**Hand-over after the visit: twin-table automatic screw driving machine**

The customer closes small electrical housings by hand. He wants a floor-standing machine on which an operator loads one table while the other is worked. Other shops have the same job, so we plan for 200 machines a year.

What the machine meets:
- Housing: 180 mm wide, 140 mm deep, 80 mm high, 2 kg, open underneath. It is screwed from above, as near as 8 mm to any edge.
- Screws: M3 x 8 pan head to ISO 14583, T10 recess, 4 mm of thread engaged. They arrive loose in boxes, and nobody places them by hand.
- Supply: 230 V single phase, 1.2 kW at most, and air at 0.3 MPa.

What it must do:
- Take no more than 1.5 s a screw, with the move to the next one on the same housing.
- Tighten to a set torque of up to 2.5 N m, and confirm torque and depth for each screw.
- Carry 10 kg on each table, for later jobs.
- Repeat a screw position within 0.1 mm.
- Stop to IEC 60204-1. If the mains fails, the head must not fall and the housing must stay held.

Where it stands:
- Dry assembly shop, two shifts.
- Floor space 1,100 mm wide and 1,150 mm deep with any doors shut. A duct runs 2,000 mm over the floor.
- Parts are set down 900 to 1,100 mm over the floor.
- The line is rearranged every few months. Two people push the machine to its new place, where it must then stand firm. The floor crew's limit is 250 kg.

Cost: the machine should leave our works for no more than 6,000 euros.

## Design

**1. Reach follows from two housings side by side.** Two 300 mm tables stand with their middles 370 mm apart. The outermost edge of a housing is then 185 + 90 = 275 mm from the centre, so the bit needs 550 mm across. Fore and aft the housing uses 140 mm. I give each table 300 mm, which leaves room for deeper fixtures. The lift is 100 mm: raised, the nose's foot stands 79 mm over the housing and 15 mm over the open clamps. The deck lies at 910 mm, so the housing is set down at 994 mm.

**2. The bridge stands still and the tables move.** The alternative is a travelling bridge over fixed tables. Its beam, uprights, rails, motor and head would be about 21 kg, driven at both ends, with the operator loading beneath it. A table with a 2 kg housing moves about 9 kg. So the head runs across a fixed beam, and each table runs fore and aft alone.

**3. Belts for the three long axes.**
- A 24-tooth pulley of 3 mm pitch moves 72 mm a turn, so 1 m/s needs 833 rpm. A screw of 20 mm lead would need 3,000 rpm, where a stepper has little torque left.
- A fully loaded table of about 17 kg at 3 m/s² needs 51 N, plus about 15 N of friction. The drive is rated at 100 N: 100 N x 11.5 mm = 1.15 N m, from a 2 N m motor.
- The cost aim decides for closed-loop steppers, not servos, on X, Y and Z. One count is 72/4,000 = 0.018 mm.
- The belt is set to 160 N a strand, so the shaft carries 320 N. An outboard bearing shares it.
- A 17 kg table that runs in at 1 m/s brings 8.5 J. Two buffers of 440 N/mm together take it in 6.2 mm; the blocks have 7.5 mm of rail left.

**4. A stiff beam for an overhanging head.** The bit pushes up with about 70 N, 147 mm ahead of the guide blocks. That is 10.3 N m, or 95 N on each of four blocks on rails 54 mm apart. The beam is a hollow section 88 x 60 mm behind its rail side, with an 824 mm clear span. With I of about 2.1 million mm⁴ it bends 0.006 mm under the thrust, and its twist adds about 0.01 mm at the bit.

**5. The lift must hold without power.** Slide and driver weigh about 3.8 kg, 37 N. Even if 80 N of thrust came on top of the weight, the 20 mm ball screw would need 117 x 0.020/(2π x 0.9) = 0.41 N m; the motor gives 0.7 N m running. Such a lead runs back under load, so the motor has a spring-applied brake.

**6. Screws are blown to the nose.** Picking each screw from a rail between the tables means two legs of up to 267 mm, about 0.35 s each at 1 m/s and the 12 m/s² that 85 N give the 7 kg head, in place of one 0.3 s move. That makes 1.7 s before the pick itself. A bowl feeder and a hose of 6 mm bore bring the next screw meanwhile. The screw is 10.4 mm long over its head, so it cannot turn over in the hose.

**7. Air pushes the bit, a servo turns it.**
- A second motor and screw for the 85 mm stroke would cost more and would need force control. A 16 mm double-rod cylinder gives 173 mm² x 0.3 MPa = 52 N, and the driver's weight adds 20 N.
- A cushion spring, 33 N preloaded and 6.6 N/mm, yields about 6 of its 8 mm while the thread draws the screw in.
- The servo gives 0.48 N m x 7 x 0.9 = 3.0 N m. A 3 mm cross pin drives the bit's plunger through two slots: at 2.5 N m each side takes about 167 N at a radius of 7.5 mm, 24 MPa in shear.
- The drive reports torque; a reed switch on the cylinder reports depth.
- Without air the driver would sink through its stroke, so the cylinder has a spring-applied lock on its tail rod. Air at 0.25 MPa frees it, and it grips at 0.15 MPa, before the cylinder lets go at 20 N / 173 mm² = 0.12 MPa. Whether it stays free when the pressure dips in a stroke is to be tested.

**8. The nose finds the work by itself.** It floats 6 mm on springs. A foot 18.5 mm behind the bit lands first and keeps the jaws 2 mm clear of the housing. For screws along the rear edge it hangs behind the housing, and there the lift's position alone keeps the jaws clear. Two sprung jaws hold the screw by its head until the bit parts them. Above the junction with the feed the bore is 4.8 mm, too small for the 5.6 mm head.

**9. Locating before clamping.** Two posts locate the housing sideways, two nests carry its edges, and a pusher sets it against a rear stop.
- Between plain posts the housing would have 0.15 mm of play at each. A sprung ball in the right post presses it against the left one with about 12 N; the friction of 2 kg on the nests is 6 N at most.
- A pusher that bore past the end of the stop would turn the housing. The stop's bar is 150 mm wide and reaches 75 mm to each side of the pusher, 72 mm of it flat: 34 N x 72 mm = 2.4 N m square the housing, against about 1.9 N m of friction at a coefficient of 0.2. At 0.3, which the 6 N above allow for, friction is about 2.8 N m and the housing can stay askew.
- Two swing clamps then hold it with 378 mm² x 0.3 MPa = 113 N each. Their valves have two coils and detents, so a mains failure leaves them as they are. If the air went too, the clamps would let go; a double check valve on each table's clamp valve shuts their air in, and has a hand release.

**10. Weight goes into the deck, with care.** The 12 mm deck in aluminium weighs 26 kg; in steel it would weigh 76 kg and take the machine to the 250 kg limit. A 1 mm stainless skin takes the wear. The frame is welded 40 x 40 x 2 mm tube on four braked casters, with four M16 feet to stand on.

**11. Power, leads and stopping.** One 600 W, 48 V supply feeds all drives; a 75 W, 24 V supply feeds the controls. Drag chains serve the head and each table, and the feed hose loops freely for X and Z. The stop button makes a category 1 stop: the axes brake, and after 0.5 s two contactors cut the drives and the Z brake closes.

**Making, at 200 a year**
- Beam and Y bases: extruded, about 170 m and 240 m a year. Rail seats and shoulders are milled in one holding.
- Frame: sawn tube, drilled in jigs, welded and powder coated.
- Panels, covers, brackets: laser-cut and folded, so no press tools.
- Uprights and bearers: sawn flat bar. Head plates and blocks: milled 6061, with grooves and dowels that set alignment.
- Nose 42CrMo4; jaws O1, hardened and ground.
- Bought: guides, ball screw, belts, motors, drives, cylinders, feeder, casters.

**Assembly and service**
1. Weld and coat the frame; fit casters, feet, feeder, air gear and console.
2. Fit the deck, then build the Y units on it.
3. Dowel the uprights and beam; build the X unit.
4. Build the head on the bench and screw it on from behind; it comes off whole.
5. Fit chains, tables, fixtures, hose, electrical panel, doors and rear cover.
6. Test earthing and the stop circuit, home the axes, set torque.

The bit changes by loosening one set screw and drawing it down through the jaws. The control gear is reached from behind.

**Check against the brief**
- Reach to 8 mm from every edge: missed near the middle of the two side edges, where the closed clamp arms lie; met elsewhere on both tables, though along the rear edge without the foot's support. The clamps must move to where the housing's screw pattern leaves room, and its hold on the nests be worked out again.
- 1.5 s a screw: 0.3 s move + 0.4 s strokes + 0.6 s for 8 turns at 800 rpm = 1.3 s. A move that must rise over a closed clamp arm, about 50 mm at 0.5 m/s, can add 0.2 s and use up the margin, and the next screw, blown only once the bit is up, must arrive within the move; to be tested. The sum also leaves out the nose's lift off the work, the valves' delay and the slow last tightening, so 1.5 s isn't shown: these must be worked out, and the clamps placed clear of the moves.
- Loose screws fed automatically: met by layout; feeding reliability to be tested.
- 2.5 N m: met, 3.0 N m. Torque is read from motor current, so its accuracy is to be tested, as is the depth signal.
- 10 kg a table: met at 3 m/s², with 66 N of the rated 100 N.
- 0.1 mm repeat: to be tested. The sprung ball takes out the housing's play, 12 N against 6 N of friction. The pusher squares it with 2.4 N m against about 1.9 N m, which is a thin margin and is gone at a friction coefficient of about 0.25, so the pusher needs a larger bore or a pad that rolls, worked out at 0.3, and that is to be tested as well as the axes.
- Stop to IEC 60204-1: category 1 provided; to be tested.
- Mains failure: provided for, also if the air is lost with it; the brake holds the slide, the rod lock holds the driver, and the check valves keep the clamps shut. The brake must hold 37 N x 0.020/2π = 0.12 N m and the lock 20 N; neither rating is given yet, so both must be confirmed before release. How long the shut-in air lasts is to be tested.
- Floor space: met without guards, about 985 x 1,025 mm over pendant, feet, console and casters. That leaves 115 mm in width and 125 mm in depth; whether guards and curtains fit in it is open, as the mains cord's bend takes about 90 mm of the depth. Height: met, 1,841 mm over the tail rod, which leaves 159 mm under the duct.
- Loading height: met, 994 mm.
- Mass: met without guards, about 200 kg by estimate; they may add 50 kg at most. Moving: met, about 60 N at 3 per cent rolling resistance. Standing: met on the feet; both tables at their peak of 170 N, 1 m up, make 340 N m, against 1,960 N x 0.427 m = 840 N m to tip it.
- Supply: met; 675 W of supplies at 88 per cent plus a 30 W feeder draw about 800 W. All air cylinders are sized at 0.3 MPa.
- Two shifts: life isn't shown. At 1.5 s a screw, 16 hours bring up to 38,000 screws; springs, jaws, cylinder, belts and guides must be calculated for that.
- 6,000 euros: not costed. Steppers, the air stroke, extrusions and folded sheet serve it. It must be priced, guards included, before release.

Trade-offs, and hazards that stay open:
- There is no guard round the tables, though hands load beside a moving one. Before use the machine needs a risk assessment, fixed guards at the sides and rear, a screen between the tables, and a light curtain at each that stops that table, keeps the head off it and lets its clamps and pusher move only while no hand is inside. The curtains' distance follows from the stopping time and has to fit the floor space; whether a hand can reach the other table through the gap that the screen leaves for the head is to be checked.
- With the air vented, the clamps stay shut and under pressure. Before work on them, each table's check valve is released by hand, behind the right door.
- The nose suits only M3 x 8 pan heads. An M3 screw of class 8.8 takes little more than 1 N m, so the upper torque range waits for larger screws, with their own nose, hose and bit.
- Each X rail has 28 screws in machined threads; the hole pitch of the first rails must be gauged.

Not in the model below yet:
- Guards and curtains: these hold up its release.
- Clamp places: these hold up only the fixture plates.
- The pushers' larger bore or rolling pad: this holds up only the pushers, their stands and their pads.

design.py (build123d, millimetres) builds the pieces and their assembly, and ends with product, the parts list, where each made piece names the folder of its shop programs. Its other words: bodies: what moves as one, the first standing still; joins: how the copies of a body hold; joints: a tree, each at 0 in the pose drawn; stops: copies that meet at the end of a range; couples: gears, screws, belts and cables; followers: pushed along until they touch; springs: their two ends; cables: drawn only; order: each copy with the way it comes from, and how far; show: about six seconds of the product at work; bends: pressed aside as the other moves; carries: the load of its use; yearly: how many are made in a year; spec: the ratings, loads, sizes and flows of such a product; drives: what moves each axis; tools: tool points with their payload. Part 1 of 6:

FILE: design.py
"""Twin-table automatic screw driving machine: a gantry head (X, Z, bit stroke, spindle) over two belt-driven tables, on a wheeled cabinet."""
import math

from build123d import *


UP, DOWN, FRONT, BACK, LEFT, RIGHT = (0, 0, 1), (0, 0, -1), (0, -1, 0), (0, 1, 0), (-1, 0, 0), (1, 0, 0)
CUT = Mode.SUBTRACT

# ISO metric screws
PITCH = {3: 0.5, 4: 0.7, 5: 0.8, 6: 1, 8: 1.25, 16: 2}
CLEAR = {3: 3.4, 4: 4.5, 5: 5.5, 6: 6.6, 8: 9}
CAP_HEAD = {3: 5.5, 4: 7, 5: 8.5, 6: 10, 8: 13}
COUNTERBORE = {3: 6.5, 4: 8, 5: 9.5, 6: 11}
SUNK_HEAD = 2.24  # a countersink's mouth over its screw's size, ISO 10642
KEY = {3: 2.5, 4: 3, 5: 4, 6: 5, 8: 6}
LEAD_IN = 0.5
DOWEL_D, DOWEL_SLIP, DOWEL_SLOT, PEG_D, PEG_SLIP = 6, 6.05, 8, 4, 4.05
SHOULDER, TONGUE, TONGUE_PLAY = 1.5, 1.2, 0.08  # the height of a milled locating edge and of a tongue, and the tongue's play in its groove
GROOVE_ROOM = 0.2  # beside what lies between two edges and is located by one of them, or by something else
PRESS, RING_PRESS = 0.03, 0.02  # how much smaller a hole is than what it grips: dowels and bushes; thin bearing rings and small pins
CLINCH = {3: (4.2, 6.3, 1.5), 4: (5.4, 7.9, 2), 5: (6.4, 8.7, 2)}  # self-clinching nuts: hole, body, height
RIVET_NUT = {4: (6.1, 7.5, 11), 5: (7.1, 8.5, 12), 6: (9.1, 10.6, 15)}  # countersunk blind rivet nuts: hole, head, length
BOND_GAP = 0.03  # the play in a seat that retaining compound fills
RIVET_SHANK, RUBBER_GRIP = 4, 0.4
JACK_THREAD = (2.84, 0.635)  # 4-40 UNC

# Cabinet
WIDTH = 900  # the depth is the same
TUBE, TUBE_WALL, TUBE_R = 40, 2, 3
POST_AT, SPAN = (WIDTH - TUBE) / 2, WIDTH - 2 * TUBE
CASTER_H, SOLE_T = 119, 10
CASTER_X, CASTER_Y, CASTER_HOLES = 297, 400, (42, 35.5)
WHEEL_D, WHEEL_W, CASTER_TRAIL, CASTER_TURN = 75, 50, 22, -140
SOLE_IN, FOOT_AT, FOOT_D, FOOT_LIFT = 240, 427, 88, 42
FOOT_H, FOOT_HEXAGON, FOOT_NUT_H = 150, (30, 56), 14.8  # still through the sole plate when the foot is down
FRAME_Z, SHELF_Z, HEADER_Z, DECK_Z = CASTER_H + SOLE_T, 333, 770, 910
DECK_T, SKIN_T = 12, 1
FRAME_TOP = DECK_Z - SKIN_T - DECK_T
DECK_SCREWS = (-330, -130, 130, 330)  # from below, along the side and rear rails
DECK_CORNERS = 400  # the front rail's screws go in from above
GANTRY_WAYS, TABLE_WAY, WAY_D = (62, 96), (353, 195), 26  # cable holes through the deck
CABLE_HOLES = [*((-POST_AT, y) for y in GANTRY_WAYS), (-TABLE_WAY[0], TABLE_WAY[1]), TABLE_WAY]
PANEL_T, PANEL_RIM, SIDE_RIM, SHELF_T, REAR_T = 1.2, 20, 11, 2, 1.5
LOWER_H, SIDE_H = SHELF_Z - FRAME_Z - 2 * TUBE, FRAME_TOP - TUBE - SHELF_Z
REAR_SCREWS_Z = (440, 620, 800)
FAN_AT, FAN_HOLES = (320, -150), 52.5  # 120 mm fan, 105 mm hole square; the left panel is turned over, so the air comes in low and leaves high
INLET_H, REAR_Z, GLAND_X, AIR_X, PORT_X, PORT_PITCH = 64, (390, 877), -330, -60, 300, 24.99  # IEC 60807-3 D-sub, size E
INLET_Z = SHELF_Z + INLET_H / 2
PARTITION_Y, PARTITION_T, PANEL_SCREWS_X = 215, 1.5, 396  # shuts the control gear off from the feeder and the air
PARTITION_WAYS = {"gantry motors": (-380, 866), "gantry signals": (-345, 866), "y1": (-185, 866), "y2": (185, 866), "console": (260, 866), "rocker": (380, 866),
                  "left door": (-380, INLET_Z), "feeder": (-150, INLET_Z), "air": (AIR_X, INLET_Z), "valves": (200, INLET_Z), "right door": (380, INLET_Z)}
DOOR_W, DOOR_H, DOOR_T, DOOR_GAP = 405, 433, 17, 2
PIVOT_IN, PIVOT_DEPTH = 12, 8  # from the door's side and from its face
DOOR_X, DOOR_Z = DOOR_GAP + DOOR_W / 2, SHELF_Z + DOOR_GAP + DOOR_H / 2
PIVOT_X, PIVOT_Y, PIVOT_HOLE, DOOR_SWING = DOOR_GAP + DOOR_W - PIVOT_IN, PIVOT_DEPTH - WIDTH / 2, 6.2, 128
LATCH_X, LATCH_Z, LATCH_HOLES, LATCH_HUB, CAM_T = 55, 546, 40, 22, 4
MULLION_W, MULLION_T, CATCH_X, CATCH_HOLES, CAM_PLAY = 36, 4, -11, 14, 0.8
LATCH_DEPTH = DOOR_T + MULLION_T + CAM_PLAY

# Console: its outline from the deck's edge round to the posts, as (y, z)
CONSOLE = [(-451, DECK_Z), (-528, 876), (-490, 826), (-490, 779), (-450, 779)]
CONSOLE_T, CONSOLE_SCREWS_Z, BUTTONS_UP = 1.5, (800, 840), 8
BUTTONS_X, STOP_X, COUNTER_X = (-404, 212, 260, 308, 404), 356, -212
LAMP_X, ROCKER_X, SWITCH_Z = 296, 371, 803
BUTTON_D, STOP_D, COUNTER_CUT, ROCKER_CUT = 16, 22, (92, 30), (30, 22)

# Belt units. In a unit's own frame x runs to the idler, y lies across, and z rises from the motor's face
X_TRAVEL, Y_TRAVEL, Z_TRAVEL = 550, 300, 100  # X reaches the outer edge of both workpieces
OVERRUN, Z_OVERRUN, RAIL_SPARE = 10, 2, 7.5  # from the working travel to the buffers, and the rail that is left to squeeze them
RAIL_W, RAIL_H, RAIL_PITCH, RAIL_SEAT = 12, 8, 25, 3.5  # MGN12 rail
BLOCK_L, BLOCK_W, BLOCK_H, BLOCK_HOLES = 45.4, 27, 13, 10  # MGN12H block
NEMA, NEMA_HOLES, NEMA_PILOT, MOTOR_FLANGE, MOTOR_WINDOW = 57, 47.14 / 2, 38.1, 5, 62  # NEMA 23
MOTOR_L, MOTOR_SHAFT, MOTOR_SHAFT_D, MOTOR_JOURNAL, SHAFT_FLAT = 96, 33, 7.98, 8, 0.5
FLOOR_T, CHANNEL, RIB_H, WALL_H, RAIL_Y = 3, 17, 11, 23, 27
TEETH, BELT_PITCH, BELT_W, BELT_T, BELT_Z = 24, 3, 15, 1.2, 16  # HTD 3M
PULLEY_D, PULLEY_FLANGE, X_BELT, Y_BELT = 22.2, 27, 1587, 1080
TENSIONER_END, TENSIONER_W, TENSIONER_FLOOR, LOCK_AT, LOCK_H = 44, 32, 6, (31, 24), 17
TENSIONER_SOLE = FLOOR_T + 0.3  # clear of the channel's floor
IDLER_SEAT = BELT_Z - 5  # under two 625 bearings
CARRIAGE_L, CARRIAGE_T, WING_L, CARRIAGE_Z = 120, 7, 84, RIB_H + BLOCK_H
BLOCKS_L, BLOCK_SCREW_SEAT = 110, 3
BEARER_Y, BEARER_W, BEARER_H, HEAD_SCREWS, TABLE_SCREWS = 64, 12, 10, 17, 35
ANCHOR_L, ANCHOR_H, ANCHOR_Y, ANCHOR_SCREWS, ANCHOR_FLAG, TOOTH_D, TOOTH_IN = 18, 19, (-8, 16), (5, -3.5), 11, 1.8, 0.3
ANCHOR_LUG, ANCHOR_LUG_Y, GRIP_SCREWS = 6, 2, 4.5
ANCHOR_DEPTH = CARRIAGE_Z - BELT_Z + BELT_W / 2
BUFFER_D, BUFFER_L, BUFFER_AT = 15, 20, (20, 27.5)
STOP_L, STOP_H, STOP_PAD, STOP_WINDOW, STOP_SCREWS, MOTOR_BEHIND = 26, 33, 46, (30, 26.5), (7.5, 27.5), 12
OUTBOARD_SEAT, OUTBOARD_Z = 19.02, 27  # bearing 698
SENSOR_HOLE, SENSOR_LEAD, SENSOR_Y = 16, 40, -3  # the switches lie between the belt's strands, and the anchor passes over them
COVER_Z, COVER_T, COVER_FOLD, COVER_EDGE, COVER_SCREWS = 38, 2, 20, 11, 15
END_T, TENSION_Z = 10, 10
SADDLE_Z = CARRIAGE_Z + CARRIAGE_T + BEARER_H
TABLE_X, Y_MIDDLE, Y_POSE = 185, -128, 45
Y_W, Y_ENDS, Y_RIB, Y_FLAT, Y_PORTS = 113, (-302, 304), 45, 46, (40, 6)
Y_FEET_X, Y_FEET_Y, Y_DOWELS = (-200, 20, 240), 39, (-110, 170)
BEAM_H, BEAM_DEPTH, BEAM_WALL, BEAM_REAR, BEAM_Z, X_ENDS, X_FLAT = 88, 60, 5, 4, 1322, (-432, 432), 27
BEAM_PORTS = [(y, z) for y in (-37.5, 37.5) for z in (0, -54)]
BEAM_FEET_X, BEAM_FEET_Z, BEAM_LEAD_X = 422, (-13, -38), -418
GANTRY_Y, UPRIGHT_X, UPRIGHT_T, UPRIGHT_W = -82, 427, 30, 120
BEAM_Y, UPRIGHT_Y, UPRIGHT_H = GANTRY_Y + COVER_Z, GANTRY_Y + UPRIGHT_W / 2, BEAM_Z - BEAM_H / 2 - DECK_Z
UPRIGHT_SCREWS, UPRIGHT_DOWELS = 44, 20
BEAM_DOWEL_Y, BEAM_DOWEL_IN = BEAM_Y - sum(BEAM_FEET_Z) / 2, 11
LINK, CHAIN_H, CHAIN_W, CHAIN_Y, CHAIN_START, CHAIN_LINKS = 20, 16, 32, -28, -410, 25
CHAIN_TOP, CHAIN_END, CHAIN_BEND = 1462, 45, 244
Y_CHAIN_X, Y_CHAIN_START, Y_CHAIN_LINKS, Y_CHAIN_TOP, Y_CHAIN_BEND, TABLE_CHAIN_Y = 353, 150, 9, 978, -130, 105
BRACKET_T, BRACKET_SCREWS = 2, 12
PENDANT_X, PENDANT_Z, PENDANT_SIZE, HOLDER_H, HOLDER_T, HOLDER_SCREWS_Z = -474, 1162, (68, 26, 154), 70, 1.5, (1178, 1216)
POCKET_W, POCKET_DEPTH, POCKET_NOTCH, POCKET_SILL = PENDANT_SIZE[0] + 2, PENDANT_SIZE[1] + 2, (-27, 10), 10

# Head
BACK_Y, BACK_T, BACK_W, BACK_Z = BEAM_Y - SADDLE_Z, 10, 92, (1238, 1470)
BACK_FACE = BACK_Y - BACK_T
Z_RAIL_X, SHORT_RAIL, Z_BLOCK_Z, BLOCKS_DOWN = 32, 170, 1378, 3  # the guide blocks lie lower than the saddle, clear of the nut's flange
Z_BUFFER, Z_SENSOR_GAP, SENSOR_LIFT = (17, 26, 6), 4, 14  # the home switch looks over its rail's end at the saddle
SCREW_OUT, SCREW_D, SCREW_LEAD, NUT_D, NUT_HOLES, NUT_FLANGE = 23, 16, 20, 28, 19 / math.sqrt(2), 10  # 1620 ball screw
SCREW_Y = BACK_FACE - SCREW_OUT
BEARING_BLOCK_W, FOOT_BLOCK_H, HEAD_BLOCK_Z, HEAD_BLOCK_H, BEARING_SCREWS, RETAINER_HOLES = 48, 12, 1416, 18, 18, 12
LOWER_SEAT, UPPER_SEAT, SPINDLE_SEAT, BUSH_SEAT, RETAINER_T = 19.02, 26, 24 - RING_PRESS, 8, 2  # bearings 6800, 6000 and 6802
BEARING_BLOCKS_Z = (BACK_Z[0] + FOOT_BLOCK_H / 2, HEAD_BLOCK_Z + HEAD_BLOCK_H / 2)
BEARING_PROUD, LOWER_BEARING_Z = 0.4, 3  # the retainer clamps the upper pair; the lower bearing's outer ring floats
MOTOR_PLATE_T, MOTOR_PLATE_SCREWS, Z_MOTOR_L, Z_MOTOR_SHAFT, AMPLIFIER_X, AMPLIFIER_HOLES = 8, 38, 104, 21, 37, 19
MOTOR_PLATE_PEGS, PEG_IN = 29, 9
SADDLE_H, SADDLE_OUT, SADDLE_HUB, SADDLE_WING, SLIDE_SCREWS = 40, 30, 18, 7, (11, (-14, 5))
SLIDE_PEGS = sum(SLIDE_SCREWS[1]) / 2
SLIDE_Y, SLIDE_T, SLIDE_W, SLIDE_Z = SCREW_Y - SADDLE_OUT, 8, 62, (1252, 1497)
SLIDE_FACE = SLIDE_Y - SLIDE_T
SLIDE_WINGS, LEAD_CLIPS_X, LEAD_CLIPS_Z, LEAD_D, LEAD_EYE = (1364, 1448), 40, (1376, 1406, 1436), 3, 8
GROOVE_Y = SLIDE_FACE + SHOULDER  # one groove down the slide lines up the cylinder, the driver's rail and the nose
STROKE, DRIVER_RAIL_Z, DRIVER_BLOCK_Z = 85, 1370, 1412
STROKE_BORE, AIR_BAR = 16, 3  # ISO 6432; the regulator's setting
ROD_LOCK, LOCK_HALF, LOCK_PORT = 45, 13, 4  # on the cylinder's upper end: height, half its width, and how far its air port lies behind the rod
DEPTH_SWITCH_UP, TOP_SWITCH_UP = 19, 106  # on the cylinder, beside the piston when a screw is seated and when the bit is up
REED_OUT, REED_L, REED_BAND = (9.6, 14), 22, (4, 10)
JOINT_D, JOINT_L, JOINT_ROD = 16, 22, 7  # the floating joint on the piston rod
BIT_Y, CYLINDER_Y, CYLINDER_L, CYLINDER_MOUNT_T, MOUNT_SCREWS = -215, -177, 140, 12, 14
DRIVER_Z, DRIVER_W, DRIVER_L, DRIVER_HOLES, DRIVER_PILOT, DRIVER_SHAFT, TIE_UP, TIE_ROOM = 1445, 52, 131, 20.5, 32, 20, 50, 18
HOUSING_H, CARRIER_H, CARRIER_PILOT, WINDOW_X, WINDOW_W, WINDOW_L, WINDOW_DEPTH, KEY_HOLE = 57, 20, 3, 10.5, 9, 46, 22, 6.1
HOLDER_TOP, HOLDER_L, HOLDER_D, HOLDER_BODY, JOURNAL_D, HOLDER_SET = 1443, 77, 20, 70, 15, 10
DRIVER_SHAFT_D, HOLDER_BORE, PLUNGER_L, PLUNGER_PIN, PLUNGER_PLAY, BIT_SET = 10, 12, 26, (3, 18), 0.05, 12
CUSHION, CUSHION_D, CUSHION_WIRE, CUSHION_L, CUSHION_FREE, CUSHION_COILS = 8, 11.4, 1.5, 30, 35, 8  # 33 to 86 N behind the bit
BIT_HEX, BIT_D, BIT_L, SOCKET_L = 4, 4.5, 150, 18  # ISO 1173 hexagon, no wider than the shank: the bit is drawn out through the jaws
SOCKET_HEX = BIT_HEX + 0.1
PLUNGER_Z = HOLDER_TOP - HOLDER_L
PIN_UP, BIT_TIP = SOCKET_L + PLUNGER_PIN[0] / 2, PLUNGER_Z + SOCKET_L - BIT_L
FLOAT, FLOAT_X, FLOAT_Y, FLOAT_H, FLOAT_SCREWS = 6, 20, -190, 19, 22
SPRING_D, SPRING_WIRE, SPRING_L, SPRING_FREE, SPRING_COILS = 8.6, 0.7, 17, 23, 6
SPRING_X, SPRING_POCKET, SPRING_SEAT, BUSH_L = 8, 9.2, 1, 8
NOSE_PLATE_T = 6
NOSE_Z = SLIDE_Z[0] - FLOAT - NOSE_PLATE_T
NOSE_W, NOSE_T, NOSE_H, NOSE_BORE, JUNCTION, FEED_ANGLE, BRANCH, SOCKET = 16, 24, 44, 6.2, 35, 26, 35, 12  # for ISO 14583 M3 x 8 pan-head screws
NOSE_SCREWS, BIT_BORE, BRANCH_BORE, BORE_OVER = ((-4.5, 8.5), (4.5, -8.5)), 4.8, 6.1, 2  # above the junction only the bit has room, so a screw cannot turn over
JAW_PIN, JAW_L, JAW_W, JAW_DROP, JAW_LUG, JAW_SWING = (8.5, 17), 40, 10, 1, 6, 4
JAW_THROAT, THROAT_L, FUNNEL_ANGLE, JAW_VENT, JAW_FILLET = 3.2, 4, 40, 0.8, 0.5
JAW_PIN_D, JAW_EYE, JAW_SLOT, JAW_PLAY = 2.5, 2.6, 7, 0.06
LEAF_T, LEAF_W, LEAF_L, LEAF_SCREW, LEAF_LEVER, LEAF_PRELOAD = 0.8, 12, 30, 5, 16, 0.6  # 9 N on each jaw
PROBE_D, PROBE_Y, PROBE_CLEAR = 6, 18.5, 2  # the foot behind the jaws meets the work first and keeps them free
PROBE_L = NOSE_H + JAW_DROP + JAW_L + PROBE_CLEAR
SLEEVE_D, SLEEVE_H, SLEEVE_SPIGOT = 13, 28, 8
PIPE_D, PIPE_WALL, PIPE_L, HOSE_SLEEVE_L = 8, 1, 52, 40
HOSE_RUNS, HOSE_BEND, HOSE_R, HOSE_OUT = (85, 88), 10, 150, 20  # from the nose to the hose's knee, and on to the ring sensor
CLIP_AT, CLIP_EYE, CLIP_T = (32, 1418), 12, 1.2
UPRIGHT_CLIP_Z = 1230  # behind the left upright, where the feed hose's loop starts

# Tables and fixtures, about each table's middle
WORK, WORK_REAR, WORK_PLAY, LOADING_GAP, LEDGE = (180, 140, 80), 80, 0.15, 4, 10  # a 2 kg housing, open underneath and screwed from above
WORK_FRONT = WORK_REAR - WORK[1]
TABLE_W, TABLE_L, TABLE_T, TABLE_R, FIXTURE_T, BEARER_L, BEARER_ENDS = 300, 280, 8, 15, 10, 260, 115
TABLE_AHEAD = 22  # of its carriage; at its front buffer the table ends with the deck, behind the console
TABLE_Y, TABLE_Z = Y_MIDDLE + Y_POSE - TABLE_AHEAD, DECK_Z + SADDLE_Z
FIXTURE_SCREWS, FIXTURE_DOWELS = (128, 120), (100, 120)
CLAMP_AT, CLAMP_W, CLAMP_H, CLAMP_NECK, CLAMP_HOLES, CLAMP_PORTS, RISER_H = (130, 20), 40, 79, 26, 13, (14, 46), 20
CLAMP_ROD, CLAMP_DROP, ARM_W, ARM_H, ARM_REACH, ARM_GROOVE = 127, 20, 18, 16, 45, (9, 3)
CLAMP_RESERVE = 3  # of stroke that is left when the pad meets the work
POST_D, POST_H, POST_THREAD = 10, 68, 12
POST_X = (WORK[0] + POST_D) / 2 + WORK_PLAY
BALL_Z, BALL_SCREW, BALL_OUT = 45, (4, 9), 0.8  # the spring plunger in the right post takes up the work's play
FINGER_REACH = 75  # of the rear stop, to each side of the pusher
PAD_D, PAD_L, PAD_THREAD, PAD_SEAT = 16, 14, 9, 22
FRONT_NEST, REAR_NEST, NEST_SEAT = (68, 44, 38), (180, 30, 35), 25
FRONT_NEST_AT, REAR_NEST_AT = (-52, WORK_FRONT - LOADING_GAP + LEDGE - FRONT_NEST[1] / 2), (0, WORK_REAR - LEDGE + REAR_NEST[1] / 2)
LOCATOR_AT, LOCATOR_PITCH, LOCATOR_T, SPACER_H = (-50, 52), 10, 6, 36
TOWER_AT, TOWER, TOWER_SCREWS, FINGER_T, PART_SENSOR_Z = (-14, 116), (30, 24, 72), 8, 6, 68
PUSHER, PUSHER_HOLES, PUSHER_STROKE, PUSHER_SPARE, STAND_H, STAND_FOOT, STAND_SCREWS = (24, 36, 28), (8, 10), 10, 2, 22, 8, (28, 50)
PUSHER_AT = (12, WORK_FRONT + PUSHER_SPARE - PUSHER_STROKE - PAD_L - PAD_SEAT)

# Inside the cabinet. The electrical panel faces the rear cover, and its units are given about its middle
PANEL_Z, PANEL_H, PANEL_W, PANEL_FEET, PANEL_DEPTH = 620, 440, 770, 810, 20
PANEL_Y = PARTITION_Y + PARTITION_T + PANEL_DEPTH
STEPPER_DRIVES, STEPPER_DRIVE = [(-350 + 55 * k, 125) for k in range(4)], (34, 100, 76)
SERVO_DRIVE_AT, SERVO_DRIVE = (-105, 125), (45, 140, 125)
SUPPLY_48_AT, SUPPLY_48 = (90, 90), (124, 225, 41)
SUPPLY_24_AT, SUPPLY_24 = (280, 120), (97, 99, 30)
FILTER_AT, FILTER, EAR = (-60, -120), (50, 70, 30), 6
DIN_AT, DIN_L, DIN_SCREWS = (200, -120), 360, (-170, 170)  # EN 60715 rail 35 x 7.5
BREAKER_X, CONTACTORS_X, RELAY_X, TERMINALS_X = 330, (215, 265), 165, 95
EARTH_X, EARTH_Z, REAR_EARTH_Z, PANEL_EARTHS, SHELF_EARTH_Y, DECK_EARTH_AT, CONSOLE_EARTH_X = 370, 375, 430, ((360, -195), (130, -195)), 330, (250, 300), 334
BREAKER, CONTACTOR, RELAY, TERMINALS = (36, 82, 74), (45, 76, 86), (22.5, 99, 114), (96, 60, 48)
BOARD_AT, BOARD, BOARD_T, BOARD_HOLES, STANDOFF, STANDOFF_HOLE = (-270, -100), (180, 120), 1.6, ((-85, 0, 85), (-55, 55)), 10, 4.2
BOARD_PLUGS = {"X": (-70, 48), "Y1": (-56, 48), "Y2": (-42, 48), "Z": (-28, 48), "BRAKE": (10, 48), "VALVES": (33, 48), "SPINDLE": (62, 48), "POWER": (-78, 22),
               "RS232": (76, 28), "PENDANT": (76, 16), "COUNTER": (76, 4), "X_ENDS": (-72, -48), "Y1_ENDS": (-57, -48), "Y2_ENDS": (-42, -48), "HEAD": (-24, -48),
               "TABLE1": (14, -48), "TABLE2": (32, -48), "CONSOLE": (50, -48), "READY": (68, -48)}
FEEDER_AT, FEEDER_HOLES, BOWL_AT, BOWL_HUB = (-170, -130), (145, 95), (-45, 0, 113), 24
MOUNT_D, MOUNT_H, MOUNT_THREAD, SHELF_RAIL_L = 15, 15, 6, 812  # the feeder stands on rubber, over two rails
FEEDER_Z = SHELF_Z + MOUNT_H
VALVES_AT, VALVE_HOLES, VALVE_PITCH, REGULATOR_AT, REGULATOR_HOLES = (200, 60), 72, 20, (55, 130), 50
CHECKED, CHECK_H = (2, 3), 30  # the clamps' valve stations carry check valves


def both(half, middle=0):
    return (middle - half, middle + half)


def grid(x, y, z):
    """Every point of these coordinates; each is a number or several."""
    xs, ys, zs = (v if isinstance(v, (tuple, list)) else (v,) for v in (x, y, z))
    return [(a, b, c) for a in xs for b in ys for c in zs]


def facing(points, way=UP):
    """A place at each point, with its z along way."""
    return [Plane(origin=p, z_dir=way).location for p in points]


def on(frames, places):
    return [frame * place for frame in frames for place in places]


def block(x, y, z, mode=Mode.ADD):
    with Locations(tuple(sum(v) / 2 for v in (x, y, z))):
        Box(*(abs(v[1] - v[0]) for v in (x, y, z)), mode=mode)


def boss(points, way, d, length, mode=Mode.ADD):
    with Locations(*facing(points, way)):
        Cylinder(d / 2, length, align=(Align.CENTER, Align.CENTER, Align.MIN), mode=mode)


def disc(d, z0, z1, mode=Mode.ADD):
    boss([(0, 0, min(z0, z1))], UP, d, abs(z1 - z0), mode)


def drill(points, way, d, depth):
    """Holes from points on a face that looks along way."""
    boss(points, -Vector(way), d, depth, CUT)


def drill_to_point(at, way, d, depth):
    """A hole that ends in the cone of a 118 degree drill."""
    drill([at], way, d, depth)
    with Locations(*facing([Vector(at) - Vector(way) * depth], way)):
        Cone(0, d / 2, d / 2 / math.tan(math.radians(59)), align=(Align.CENTER, Align.CENTER, Align.MAX), mode=CUT)


def tap(points, way, size, depth):
    """Blind threads; the tap drill goes three pitches further."""
    drill(points, way, size, depth)
    drill(points, way, size - PITCH[size], depth + 3 * PITCH[size])


def cone(points, way, d, depth):
    with Locations(*facing(points, way)):
        Cone(d / 2 - depth, d / 2, depth, align=(Align.CENTER, Align.CENTER, Align.MAX), mode=CUT)


def countersink(points, way, size, depth):
    drill(points, way, CLEAR[size], depth)
    cone(points, way, SUNK_HEAD * size, 0.62 * size)


def counterbore(points, way, size, depth):
    drill(points, way, CLEAR[size], depth)
    drill(points, way, COUNTERBORE[size], size + 0.5)


def rivet_holes(points, way, size):
    """Through a tube's wall, countersunk for rivet nuts."""
    hole, head, _ = RIVET_NUT[size]
    drill(points, way, hole, TUBE_WALL)
    cone(points, way, head, 1)


def seat(points, way, d, depth):
    """Bores with a lead-in."""
    drill(points, way, d, depth)
    cone(points, way, d + 2 * LEAD_IN, LEAD_IN + 0.1)


def prism(plane, corners, amount, mode=Mode.ADD, radius=0):
    """An outline on a plane, extruded along the plane's normal."""
    with BuildSketch(plane) as outline:
        Polygon(*corners, align=None)
        if radius:
            fillet(outline.vertices(), radius)
    extrude(outline.sketch, amount, dir=plane.z_dir, mode=mode)


def plate(x, y, z, radius, mode=Mode.ADD):
    """A block with round upright corners."""
    prism(Plane.XY.offset(z[0]), [(x[0], y[0]), (x[1], y[0]), (x[1], y[1]), (x[0], y[1])], z[1] - z[0], mode, radius)


def hexagon(flats, z0, z1, mode=Mode.ADD):
    with BuildSketch(Plane.XY.offset(z0)) as outline:
        RegularPolygon(flats / 2, 6, major_radius=False)
    extrude(outline.sketch, z1 - z0, mode=mode)


def slots(plane, points, length, width, depth, angle=0):
    with BuildSketch(plane) as outline:
        with Locations(*points):
            SlotOverall(length, width, rotation=angle)
    extrude(outline.sketch, -depth, mode=CUT)


def turned(profile, mode=Mode.ADD):
    """A body of revolution about z, from its (radius, z) corners."""
    with BuildSketch(Plane.XZ) as outline:
        Polygon(*profile, align=None)
    revolve(outline.sketch, Axis.Z, mode=mode)


def folded(plane, line, t, width):
    """Bent sheet, inner radius t, centred on the plane: one face follows line, and the metal lies to its left."""
    ways = [(Vector(b) - Vector(a)).normalized() for a, b in zip(line, line[1:])]
    lefts = [Vector(-w.Y, w.X) for w in (ways[0], *ways, ways[-1])]
    other = [Vector(p) + (a + b) * (t / (1 + a.dot(b))) for p, a, b in zip(line, lefts, lefts[1:])]
    with BuildSketch(plane) as section:
        Polygon(*line, *[(p.X, p.Y) for p in reversed(other)], align=None)
        for k in range(1, len(line) - 1):
            inner, outer = (other[k], line[k]) if ways[k - 1].cross(ways[k]).Z > 0 else (line[k], other[k])
            fillet(section.vertices().sort_by_distance(inner)[0], t)
            fillet(section.vertices().sort_by_distance(outer)[0], 2 * t)
    extrude(section.sketch, width / 2, both=True)


def pan(w, h, rim, t):
    """A panel with its face on z = 0 and four flanges behind it; the corners are left open."""
    for plane, across, along in ((Plane.XZ, w, h), (Plane.YZ, h, w)):
        folded(plane, [(across / 2, -rim), (across / 2, 0), (-across / 2, 0), (-across / 2, -rim)], t, along - 4 * t)


def tube(plane, length):
    with BuildSketch(plane) as section:
        RectangleRounded(TUBE, TUBE, TUBE_R)
        RectangleRounded(TUBE - 2 * TUBE_WALL, TUBE - 2 * TUBE_WALL, TUBE_R - TUBE_WALL, mode=CUT)
    extrude(section.sketch, length)


def mirrored(half):
    return half + [(-a, b) for a, b in reversed(half)]


def rail_holes(length):
    count = int(length // RAIL_PITCH) + 1
    return [(k - (count - 1) / 2) * RAIL_PITCH for k in range(count)]


def stop_x(travel):
    """The end stops' faces, from the middle of the travel."""
    return (travel + CARRIAGE_L) / 2 + OVERRUN + BUFFER_L


def motor_x(travel):
    return -stop_x(travel) - MOTOR_BEHIND


def idler_x(travel, belt):
    return motor_x(travel) + (belt - TEETH * BELT_PITCH) / 2


def rail_length(travel):
    return travel + BLOCKS_L + 2 * (OVERRUN + RAIL_SPARE)


def sensor_x(travel, along=0):
    """A point along the limit switch and along the home switch; the anchor reaches them as the working travel ends."""
    return both((travel + ANCHOR_L) / 2 + along)


def ears(at, size):
    return grid(at[0], both(size[1] / 2 + EAR, at[1]), 0)


def upright_frame(x, y, z):
    """A frame whose z looks to the front and whose y looks up."""
    return Pos(x, y, z) * Rot(90, 0, 0)


def on_head(x, y, z):
    """A frame on one of the head's plates: z looks to the front and x looks up."""
    return upright_frame(x, y, z) * Rot(0, 0, 90)


def in_frame(frame, points):
    return [tuple((frame * Pos(*p)).position) for p in points]


X_RAIL, Y_RAIL = rail_length(X_TRAVEL), rail_length(Y_TRAVEL)
DATUM_Y = RAIL_Y + RAIL_W / 2
BLOCK_X = (BLOCKS_L - BLOCK_L) / 2
BLOCK_SCREWS = [(x + dx, y + dy) for x in both(BLOCK_X) for y in both(RAIL_Y) for dx in both(BLOCK_HOLES) for dy in both(BLOCK_HOLES)]
Z_RAIL_Z = Z_BLOCK_Z - BLOCKS_DOWN - Z_TRAVEL / 2
Z_SENSOR_Z = Z_BLOCK_Z + SADDLE_H / 2 + Z_SENSOR_GAP
HEAD_BLOCK_TOP, Z_MOTOR_Z = HEAD_BLOCK_Z + HEAD_BLOCK_H, BACK_Z[1] + MOTOR_PLATE_T
CHAIN_SCREWS_Z = CHAIN_TOP - 14
ROD_END = DRIVER_Z + JOINT_L - JOINT_ROD - SLIDE_Z[1]

X_UNIT = upright_frame(0, BEAM_Y, BEAM_Z)
Y_UNITS = [Pos(x, Y_MIDDLE, DECK_Z) * Rot(0, 0, 90) for x in both(TABLE_X)]
UNITS = [(X_UNIT, X_ENDS, X_BELT, X_TRAVEL), *((frame, Y_ENDS, Y_BELT, Y_TRAVEL) for frame in Y_UNITS)]
MOTORS = [frame * Pos(motor_x(travel), 0, 0) for frame, _, _, travel in UNITS]
IDLERS = [frame * Pos(idler_x(travel, belt), 0, 0) for frame, _, belt, travel in UNITS]
END_STOPS = [frame * Rot(0, 0, turn) * Pos(stop_x(travel), 0, 0) for frame, _, _, travel in UNITS for turn in (180, 0)]
CARRIAGES = [X_UNIT, *(frame * Pos(Y_POSE, 0, 0) for frame in Y_UNITS)]
TABLES = [Pos(x, TABLE_Y, TABLE_Z) for x in both(TABLE_X)]
FIXTURES = on(TABLES, [Pos(0, 0, TABLE_T + FIXTURE_T)])
RISERS = on(FIXTURES, [Pos(x, CLAMP_AT[1], 0) for x in both(CLAMP_AT[0])])
CLAMPS = [riser * Pos(0, 0, RISER_H) * Rot(0, 0, turn) for riser, turn in zip(RISERS, (180, 0, 180, 0))]
ARMS = on(RISERS, [Pos(0, 0, RISER_H + CLAMP_ROD)])
PUSHERS = on(FIXTURES, [Pos(*PUSHER_AT, STAND_H)])
CASTERS = [Pos(x, y, CASTER_H) for x in both(CASTER_X) for y in both(CASTER_Y)]
FORKS = on(CASTERS, [Rot(0, 0, CASTER_TURN)])
WHEELS = on(FORKS, [Pos(0, -CASTER_TRAIL, WHEEL_D / 2 - CASTER_H) * Rot(0, 90, 0)])
SIDES = [Rot(0, 0, turn) for turn in (0, 180, 90, 270)]  # front, back, right, left
WALLS = [side * upright_frame(0, -WIDTH / 2, SHELF_Z + SIDE_H / 2) * Rot(0, 0, turn) for side, turn in zip(SIDES[2:], (0, 180))]
REAR, INLETS = (SIDES[1] * upright_frame(0, -WIDTH / 2, z) for z in (sum(REAR_Z) / 2, INLET_Z))
PARTITION = upright_frame(0, PARTITION_Y, SHELF_Z)
LATCH = upright_frame(LATCH_X, -WIDTH / 2, LATCH_Z)
PANEL = SIDES[1] * upright_frame(0, -PANEL_Y, PANEL_Z)
SLOPE_ANGLE = math.degrees(math.atan2(CONSOLE[0][1] - CONSOLE[1][1], CONSOLE[0][0] - CONSOLE[1][0]))
SLOPE = Pos(0, *((a + b) / 2 for a, b in zip(*CONSOLE[:2]))) * Rot(SLOPE_ANGLE, 0, 0) * Pos(0, BUTTONS_UP)
APRON = upright_frame(0, CONSOLE[2][0], SWITCH_Z)
CONSOLE_AT = Pos(0, -WIDTH / 2, DECK_Z)
NOSE = Pos(0, BIT_Y, NOSE_Z)
JAWS = on([NOSE], [Rot(0, 0, turn) for turn in (0, 180)])
FEED = Pos(0, 0, -JUNCTION) * Rot(0, FEED_ANGLE, 0)
PIPE = NOSE * FEED * Pos(0, 0, BRANCH - SOCKET)
KNEE = PIPE * Pos(0, 0, HOSE_RUNS[0])
RING = KNEE * Rot(0, HOSE_BEND, 0) * Pos(0, 0, HOSE_RUNS[1])
CLIP = Pos(CLIP_AT[0], BACK_Y, CLIP_AT[1]) * Rot(0, 0, 180) * Rot(90, 0, 0)
UPRIGHT_CLIP = Pos(-UPRIGHT_X, GANTRY_Y + UPRIGHT_W, UPRIGHT_CLIP_Z) * Rot(-90, 0, 0) * Rot(0, 0, 90)
X_CHAIN = Pos(CHAIN_START, CHAIN_Y, BEAM_Z + BEAM_H / 2)
Y_CHAINS = [Pos(x, Y_CHAIN_START, DECK_Z) * Rot(0, 0, -90) for x in both(Y_CHAIN_X)]
CHAIN_ENDS = [Pos(CHAIN_END - 2 * LINK, CHAIN_Y, CHAIN_TOP), *(Pos(x, TABLE_Y + TABLE_CHAIN_Y + LINK, Y_CHAIN_TOP) * Rot(0, 0, -90) for x in both(Y_CHAIN_X))]
CHAIN_HOLES = grid(LINK / 2, both(6), 0)
PIVOTS = [place for x in both(PIVOT_X) for place in facing([(x, PIVOT_Y, SHELF_Z)]) + facing([(x, PIVOT_Y, HEADER_Z)], DOWN)]
MULLION = upright_frame(0, DOOR_T - WIDTH / 2, (SHELF_Z + HEADER_Z) / 2)
VENTS = on(WALLS, [Pos(*FAN_AT, -PANEL_T) * Rot(180, 0, 0)])
PORT = INLETS * Pos(-PORT_X, 0, -PANEL_T)
PLATES_X = on([X_UNIT], [Pos(X_ENDS[0], 0, 0) * Rot(0, 0, 180), Pos(X_ENDS[1], 0, 0)])
PLATES_Y = on(Y_UNITS, [Pos(Y_ENDS[0], 0, 0) * Rot(0, 0, 180), Pos(Y_ENDS[1], 0, 0)])
LIMIT_SENSORS, HOME_SENSORS = ([frame * Pos(sensor_x(travel)[k], SENSOR_Y, FLOOR_T) * Rot(0, 0, turn) for frame, _, _, travel in UNITS] for k, turn in enumerate((180, 0)))
LEAD_HOLES = [frame * Pos(x, SENSOR_Y, FLOOR_T) for frame, _, _, travel in UNITS for x in sensor_x(travel, SENSOR_LEAD)]
PENDANT = upright_frame(PENDANT_X, GANTRY_Y - HOLDER_T - PENDANT_SIZE[1], PENDANT_Z)
SHORT_RAILS = [*(on_head(x, BACK_FACE, Z_RAIL_Z) for x in both(Z_RAIL_X)), on_head(0, GROOVE_Y, DRIVER_RAIL_Z)]
HEAD_SENSOR = on_head(-Z_RAIL_X, BACK_FACE - SENSOR_LIFT, Z_SENSOR_Z)
DEPTH_SWITCH = Pos(0, CYLINDER_Y, SLIDE_Z[1] + DEPTH_SWITCH_UP)
TOP_SWITCH = Pos(0, CYLINDER_Y, SLIDE_Z[1] + TOP_SWITCH_UP) * Rot(0, 0, 90) * Rot(180, 0, 0)
LEAD_CLIPS = [on_head(LEAD_CLIPS_X, SLIDE_FACE, z) * Rot(0, 0, 180) for z in LEAD_CLIPS_Z]
PLUNGER = Pos(0, BIT_Y, PLUNGER_Z) * Rot(0, 0, 90)
CUSHION_AT = PLUNGER * Pos(0, 0, PLUNGER_L)
SLIDE = upright_frame(0, SLIDE_Y, Z_BLOCK_Z)
DRIVER = Pos(0, BIT_Y, DRIVER_Z)
CYLINDER_VALVES = [Pos(-9.5, CYLINDER_Y, SLIDE_Z[1] + z) * Rot(0, -90, 0) for z in (10, CYLINDER_L - 19)]
FLOATS = facing(grid(both(FLOAT_X), FLOAT_Y, NOSE_Z + NOSE_PLATE_T))
SPRINGS = facing(grid(both(SPRING_X), FLOAT_Y, NOSE_Z + NOSE_PLATE_T - SPRING_SEAT))
LEAVES = on(JAWS[::-1], [upright_frame(0, -NOSE_T / 2, -LEAF_SCREW)])
TABLE_BRACKETS = [Pos(side * (TABLE_X + TABLE_W / 2), TABLE_Y + TABLE_CHAIN_Y, Y_CHAIN_TOP) * Rot(0, 0, 90 - side * 90) for side in (-1, 1)]
CLAMP_VALVES = [clamp * Pos(CLAMP_W / 2, 0, z) * Rot(0, 90, 0) * Rot(0, 0, turn) for clamp, turn in zip(CLAMPS, (180, 0, 180, 0)) for z in CLAMP_PORTS]
TOWERS = on(FIXTURES, [Pos(*TOWER_AT)])
PART_SENSORS = on(TOWERS, [upright_frame(0, -TOWER[1] / 2, PART_SENSOR_Z) * Rot(0, 0, -90)])
FEET = facing(grid(both(FOOT_AT), both(FOOT_AT), FOOT_LIFT))
# Earth studs: two on the electrical panel, then frame, rear panel, console, left and right door
EARTHS = [*(PANEL * Pos(*at) for at in PANEL_EARTHS), Pos(EARTH_X, SHELF_EARTH_Y, SHELF_Z), upright_frame(EARTH_X, WIDTH / 2, REAR_EARTH_Z),
          *facing([(CONSOLE_EARTH_X, CONSOLE[2][0] + CONSOLE_T, SWITCH_Z), *grid(both(EARTH_X), PANEL_T - WIDTH / 2, EARTH_Z)], BACK)]
DECK_EARTH = Pos(*DECK_EARTH_AT, FRAME_TOP) * Rot(180, 0, 0)
LUGS = [*on(EARTHS, [Pos(0, 0, 1)]), DECK_EARTH]
PUSHER_RODS = on(PUSHERS, [Pos(0, 0, PUSHER[2] / 2) * Rot(-90, 0, 0)])
PUSHER_VALVES = on(PUSHERS, [Pos(PUSHER[0] / 2, y, PUSHER[2] / 2) * Rot(0, 90, 0) * Rot(0, 0, 90) for y in (-10, 2)])


# Cabinet

def make_sole_plate():
    with BuildPart() as part:
        plate((SOLE_IN - CASTER_X, WIDTH / 2 - CASTER_X), both(WIDTH / 2 - CASTER_Y), (0, SOLE_T), TUBE_R)
        drill(grid(both(CASTER_HOLES[0]), both(CASTER_HOLES[1]), SOLE_T), UP, 8, SOLE_T)
        drill([(FOOT_AT - CASTER_X, CASTER_Y - FOOT_AT, SOLE_T)], UP, 16, SOLE_T)
    return part.part


def make_front_post():
    """The console's screws bear inside its front wall; the key comes through the rear one."""
    heights = [z - FRAME_Z for z in CONSOLE_SCREWS_Z]
    with BuildPart() as part:
        tube(Plane.XY, FRAME_TOP - FRAME_Z)
        drill(grid(0, -TUBE / 2, heights), FRONT, CLEAR[5], TUBE_WALL)
        drill(grid(0, TUBE / 2, heights), BACK, 10, TUBE_WALL)
    return part.part


def make_rear_post():
    with BuildPart() as part:
        tube(Plane.XY, FRAME_TOP - FRAME_Z)
        rivet_holes(grid(0, TUBE / 2, [z - FRAME_Z for z in REAR_SCREWS_Z]), BACK, 4)
    return part.part


def make_frame_rail():
    with BuildPart() as part:
        tube(Plane.YZ.offset(-SPAN / 2), SPAN)
    return part.part


def make_door_rail():
    with BuildPart() as part:
        add(make_frame_rail())
        rivet_holes(grid(both(PIVOT_X), PIVOT_Y + POST_AT, TUBE / 2), UP, 5)
    return part.part


def make_front_rail():
    with BuildPart() as part:
        add(make_frame_rail())
        rivet_holes(grid(both(DECK_CORNERS) + both(TABLE_X), 0, TUBE / 2), UP, 6)
    return part.part


def make_shelf_rail():
    """Welded under the shelf, with room for the nuts of the feeder's mounts."""
    with BuildPart() as part:
        tube(Plane.YZ.offset(-SHELF_RAIL_L / 2), SHELF_RAIL_L)
        drill(grid(both(FEEDER_HOLES[1], FEEDER_AT[1]), 0, TUBE / 2), UP, 12, TUBE_WALL)
    return part.part


def make_top_rail():
    """The deck's screws bear inside its top wall; the key comes through the bottom one."""
    with BuildPart() as part:
        add(make_frame_rail())
        drill(grid(DECK_SCREWS, 0, TUBE / 2), UP, CLEAR[6], TUBE_WALL)
        drill(grid(DECK_SCREWS, 0, -TUBE / 2), DOWN, 12, TUBE_WALL)
    return part.part


def make_gantry_rail():
    with BuildPart() as part:
        add(make_top_rail())
        drill(grid(both(UPRIGHT_SCREWS, UPRIGHT_Y), 0, TUBE / 2), UP, CLEAR[8], TUBE_WALL)
        drill(grid(both(UPRIGHT_SCREWS, UPRIGHT_Y), 0, -TUBE / 2), DOWN, 15, TUBE_WALL)
        drill(grid(GANTRY_WAYS, 0, TUBE / 2), UP, WAY_D, TUBE)
    return part.part


def make_mullion():
    with BuildPart() as part:
        block(both(MULLION_W / 2), both((HEADER_Z - SHELF_Z) / 2), (-MULLION_T, 0))
        drill(grid(CATCH_X, both(CATCH_HOLES), 0), UP, CLEAR[3], MULLION_T)
    return part.part


def make_lower_panel():
    with BuildPart() as part:
        pan(SPAN, LOWER_H, PANEL_RIM, PANEL_T)
    return part.part


def make_side_panel():
    with BuildPart() as part:
        pan(SPAN, SIDE_H, SIDE_RIM, PANEL_T)
        for y in range(-45, 46, 10):  # grille
            slots(Plane.XY, [(FAN_AT[0], FAN_AT[1] + y)], round(2 * math.sqrt(56 ** 2 - y ** 2)), 6, PANEL_T)
        drill(fan_screws(), UP, CLEAR[4], PANEL_T)
    return part.part


def fan_screws():
    return grid(both(FAN_HOLES, FAN_AT[0]), both(FAN_HOLES, FAN_AT[1]), 0)


def make_shelf():
    with BuildPart() as part:
        pan(SPAN, SPAN, PANEL_RIM, SHELF_T)
        drill(feeder_holes(0) + air_holes(0), UP, CLINCH[4][0], SHELF_T)
    return part.part


def feeder_holes(z):
    return grid(both(FEEDER_HOLES[0], FEEDER_AT[0]), both(FEEDER_HOLES[1], FEEDER_AT[1]), z)


def air_holes(z):
    return grid(both(VALVE_HOLES, VALVES_AT[0]), VALVES_AT[1], z) + grid(both(REGULATOR_HOLES, REGULATOR_AT[0]), REGULATOR_AT[1], z)


def make_partition():
    """Stands on the shelf, notched round the side panels' rims and the gantry rails; a flange stiffens its top."""
    wall, rim, rail, top = WIDTH / 2 - PANEL_T, WIDTH / 2 - SIDE_RIM - 1, SPAN / 2 - 1, FRAME_TOP - SHELF_Z - 1
    half = [(rim, 0), (rim, 3), (wall, 3), (wall, SIDE_H - 3), (rim, SIDE_H - 3), (rim, SIDE_H), (rail, SIDE_H), (rail, top - PANEL_RIM)]
    with BuildPart() as part:
        prism(Plane.XY.offset(-PARTITION_T), mirrored(half), PARTITION_T)
        folded(Plane.YZ, [(top, -PANEL_RIM), (top, 0), (SIDE_H, 0)], PARTITION_T, 2 * rail)
        drill([(x, z - SHELF_Z, 0) for x, z in PARTITION_WAYS.values()], UP, WAY_D, PARTITION_T)
        drill(grid(both(PANEL_SCREWS_X), [z - SHELF_Z for z in REAR_SCREWS_Z], 0), UP, CLINCH[4][0], PARTITION_T)
    return part.part


def make_inlet_panel():
    """Welded in under the rear cover, so that cord, hose and socket stay when the cover comes off."""
    with BuildPart() as part:
        pan(SPAN, INLET_H, PANEL_RIM, PANEL_T)
        drill(grid((-GLAND_X, -AIR_X), 0, 0), UP, 16.4, PANEL_T)
        plate(both(9.6, -PORT_X), both(5.5), (-PANEL_T, 0), 2, CUT)
        drill(grid(both(PORT_PITCH / 2, -PORT_X), 0, 0), UP, 3.2, PANEL_T)
    return part.part


def make_rear_panel():
    """The cover of the control gear; it takes a key to open."""
    middle = sum(REAR_Z) / 2
    with BuildPart() as part:
        plate(both(WIDTH / 2 - 6), [z - middle for z in REAR_Z], (0, REAR_T), 4)
        drill(grid(both(POST_AT), [z - middle for z in REAR_SCREWS_Z], REAR_T), UP, CLEAR[4], REAR_T)
    return part.part


def make_left_door():
    with BuildPart() as part:
        pan(DOOR_W, DOOR_H, DOOR_T, PANEL_T)
        drill([(DOOR_W / 2 - PIVOT_IN, DOOR_H / 2, -PIVOT_DEPTH)], BACK, PIVOT_HOLE, DOOR_H)
    return part.part


def make_right_door():
    x, y = LATCH_X - DOOR_X, LATCH_Z - DOOR_Z
    with BuildPart() as part:
        add(make_left_door())
        plate(both(10.2, x), both(33.2, y), (-PANEL_T, 0), 1, CUT)
        drill(grid(x, both(LATCH_HOLES, y), 0), UP, CLEAR[3], PANEL_T)
    return part.part


def make_latch_cam():
    with BuildPart() as part:
        plate((10 - LATCH_X, 9), both(9), (-CAM_T, 0), 6)
        block(both(3.6), both(3.6), (-CAM_T, 0), CUT)
    return part.part


def console_line():
    return [(y + WIDTH / 2, z - DECK_Z) for y, z in CONSOLE]


def make_console():
    slope, apron = CONSOLE_AT.inverse() * SLOPE, CONSOLE_AT.inverse() * APRON
    with BuildPart() as part:
        folded(Plane.YZ, console_line(), CONSOLE_T, WIDTH - 2 * CONSOLE_T)
        with Locations(slope):
            drill(grid(BUTTONS_X, 0, 0), UP, BUTTON_D + 0.2, CONSOLE_T)
            drill([(STOP_X, 0, 0)], UP, STOP_D + 0.3, CONSOLE_T)
            block(both(COUNTER_CUT[0] / 2, COUNTER_X), both(COUNTER_CUT[1] / 2), (-CONSOLE_T, 0), CUT)
        with Locations(apron):
            drill([(LAMP_X, 0, 0)], UP, BUTTON_D + 0.2, CONSOLE_T)
            block(both(ROCKER_CUT[0] / 2, ROCKER_X), both(ROCKER_CUT[1] / 2), (-CONSOLE_T, 0), CUT)
    return part.part


def make_right_cheek():
    """Closes the console's end; its tab takes the screws that come through the post."""
    line, t = console_line(), CONSOLE_T
    heights = [z - DECK_Z for z in CONSOLE_SCREWS_Z]
    with BuildPart() as part:
        prism(Plane.YZ.offset(-t), [(-2 * t, -1), *line[1:4], (-2 * t, line[4][1])], t)
        folded(Plane.XY.offset(sum(heights) / 2), [(0, -4 * t), (0, 0), (-32, 0)], t, heights[1] - heights[0] + 24)
        drill(grid(POST_AT - WIDTH / 2, 0, heights), BACK, CLINCH[5][0], t)
    return part.part


def make_left_cheek():
    with BuildPart() as part:
        add(mirror(make_right_cheek(), Plane.YZ, mode=Mode.PRIVATE))
    return part.part


def y_unit_points(x, y):
    """Points of both Y units, on the deck's face."""
    return [(p[0], p[1], 0) for frame in Y_UNITS for p in in_frame(frame, grid(x, y, 0))]

def deck_sheet(t, spare):
    """What the deck and its skin have in common; the skin's holes are larger by spare."""
    plate(both(WIDTH / 2), both(WIDTH / 2), (-t, 0), TUBE_R)
    for x, y, _ in y_unit_points(motor_x(Y_TRAVEL), 0):
        plate(both(MOTOR_WINDOW / 2, x), both(MOTOR_WINDOW / 2, y), (-t, 0), 6, CUT)
    drill([(x, y, 0) for x, y in CABLE_HOLES], UP, WAY_D, t)
    drill(y_unit_points(Y_FEET_X, both(Y_FEET_Y)), UP, CLEAR[5] + spare, t)
    drill(y_unit_points(sensor_x(Y_TRAVEL, SENSOR_LEAD), SENSOR_Y), UP, CLEAR[8] + spare, t)
    drill(grid(both(POST_AT), both(UPRIGHT_SCREWS, UPRIGHT_Y), 0), UP, CLEAR[8] + spare, t)
    drill(grid(both(DECK_CORNERS), -POST_AT, 0), UP, CLEAR[6], t)
    drill(deck_dowels() + deck_pins(), UP, DOWEL_D + (1.5 if spare else -PRESS), t)
    drill([(p[0], p[1], 0) for frame in Y_CHAINS for p in in_frame(frame, CHAIN_HOLES)], UP, 3 + 1.5 * spare, t)


def deck_dowels():
    """One under each upright, and two under each Y base, for its hole and its slot."""
    return grid(both(UPRIGHT_X), UPRIGHT_Y - UPRIGHT_DOWELS, 0) + y_unit_points(Y_DOWELS, Y_FEET_Y)


def deck_pins():
    """A diamond pin behind each upright's dowel."""
    return grid(both(UPRIGHT_X), UPRIGHT_Y + UPRIGHT_DOWELS, 0)


def deck_screws(z):
    return grid(DECK_SCREWS, POST_AT, z) + grid(both(POST_AT), DECK_SCREWS, z)


def make_deck():
    with BuildPart() as part:
        deck_sheet(DECK_T, 0)
        drill(deck_screws(0), UP, 6, DECK_T)
        countersink(grid(both(TABLE_X), -POST_AT, 0), UP, 6, DECK_T)
        drill([(*DECK_EARTH_AT, 0)], UP, 4, DECK_T)
    return part.part


def make_deck_skin():
    with BuildPart() as part:
        deck_sheet(SKIN_T, 1)
        drill(grid(both(TABLE_X), -POST_AT, 0), UP, 14.5, SKIN_T)
        drill(y_unit_points(sensor_x(Y_TRAVEL, SENSOR_HOLE), SENSOR_Y), UP, CLEAR[4], SKIN_T)  # room for the tips of the switches' screws
    return part.part


def unit_ears():
    units = [*((at, STEPPER_DRIVE) for at in STEPPER_DRIVES), (SERVO_DRIVE_AT, SERVO_DRIVE), (SUPPLY_48_AT, SUPPLY_48), (SUPPLY_24_AT, SUPPLY_24), (FILTER_AT, FILTER)]
    return [p for at, size in units for p in ears(at, size)]


def panel_nuts(z):
    return [(x, y, z) for x, y, _ in unit_ears()] + grid([DIN_AT[0] + x for x in DIN_SCREWS], DIN_AT[1], z)


def panel_screws():
    return grid(both(PANEL_SCREWS_X), [z - PANEL_Z for z in REAR_SCREWS_Z], SHELF_T - PANEL_DEPTH)


def board_holes(z):
    return grid([BOARD_AT[0] + x for x in BOARD_HOLES[0]], [BOARD_AT[1] + y for y in BOARD_HOLES[1]], z)


def make_electrical_panel():
    """A hat section, screwed by its feet to the partition."""
    foot = SHELF_T - PANEL_DEPTH
    with BuildPart() as part:
        folded(Plane.XZ, mirrored([(PANEL_FEET / 2, foot), (PANEL_W / 2, foot), (PANEL_W / 2, 0)]), SHELF_T, PANEL_H)
        drill(panel_screws(), UP, CLEAR[4], SHELF_T)
        drill(panel_nuts(0), UP, CLINCH[4][0], SHELF_T)
        drill(board_holes(0), UP, STANDOFF_HOLE, SHELF_T)  # for M3 clinch standoffs
    return part.part


def make_controller_board():
    with BuildPart() as part:
        block(both(BOARD[0] / 2), both(BOARD[1] / 2), (0, BOARD_T))
        drill(grid(*BOARD_HOLES, BOARD_T), UP, 3.2, BOARD_T)
    return part.part


# Belt units

def stop_screws(z):
    return grid(both(STOP_SCREWS[0], STOP_L / 2), both(STOP_SCREWS[1]), z)


def unit_machining(ends, belt, travel):
    """What the beam and the Y bases share. The rails' seats and the shoulders that they lie against are milled in one holding."""
    motor = motor_x(travel)
    block(ends, both(DATUM_Y), (RIB_H, RIB_H + SHOULDER), CUT)
    drill([(motor, 0, 0)], DOWN, NEMA_PILOT, RIB_H)
    drill(grid(both(NEMA_HOLES, motor), both(NEMA_HOLES), RIB_H), UP, 4, RIB_H)
    drill(grid(rail_holes(rail_length(travel)), both(RAIL_Y), RIB_H), UP, 3, RIB_H)
    drill([(side * (stop_x(travel) + x), y, z) for side in (-1, 1) for x, y, z in stop_screws(RIB_H)], UP, 4, RIB_H)
    drill(grid(sensor_x(travel, SENSOR_HOLE), SENSOR_Y, FLOOR_T), UP, 3, FLOOR_T)
    drill(grid(sensor_x(travel, SENSOR_LEAD), SENSOR_Y, FLOOR_T), UP, CLEAR[6], FLOOR_T)
    drill(grid(idler_x(travel, belt) + LOCK_AT[0], both(LOCK_AT[1]), RIB_H), UP, 4, RIB_H)


def y_section():
    edge, rib = Y_W / 2, RIB_H + SHOULDER
    return mirrored([(CHANNEL, FLOOR_T), (CHANNEL, rib), (Y_RIB, rib), (Y_RIB, 5), (edge - 3, 5), (edge - 3, WALL_H), (edge, WALL_H), (edge, 0)])


def beam_section():
    """The outline, and the hollow with a screw boss in each corner."""
    edge, inner, rear, rib = BEAM_H / 2, BEAM_H / 2 - BEAM_WALL, BEAM_REAR - BEAM_DEPTH, RIB_H + SHOULDER
    outline = [(CHANNEL, FLOOR_T), (CHANNEL, rib), (36, rib), (36, 6), (edge - 2.5, 6), (edge - 2.5, WALL_H), (edge, WALL_H), (edge, -BEAM_DEPTH)]
    return mirrored(outline), mirrored([(32, 0), (32, -6), (inner, -6), (inner, -48), (32, -48), (32, rear)])


def make_y_base():
    with BuildPart() as part:
        prism(Plane.YZ.offset(Y_ENDS[0]), y_section(), Y_ENDS[1] - Y_ENDS[0], radius=0.5)
        unit_machining(Y_ENDS, Y_BELT, Y_TRAVEL)
        drill(grid(Y_FEET_X, both(Y_FEET_Y), 0), DOWN, 5, RIB_H + SHOULDER)
        drill([(Y_DOWELS[0], Y_FEET_Y, 0)], DOWN, DOWEL_SLIP, RIB_H + SHOULDER)
        slots(Plane.XY.offset(RIB_H + SHOULDER), [(Y_DOWELS[1], Y_FEET_Y)], DOWEL_SLOT, DOWEL_SLIP, RIB_H + SHOULDER)  # the rear dowel only sets the direction
        for end, way in zip(Y_ENDS, (LEFT, RIGHT)):
            tap(grid(end, both(Y_PORTS[0]), Y_PORTS[1]), way, 4, 13)
    return part.part
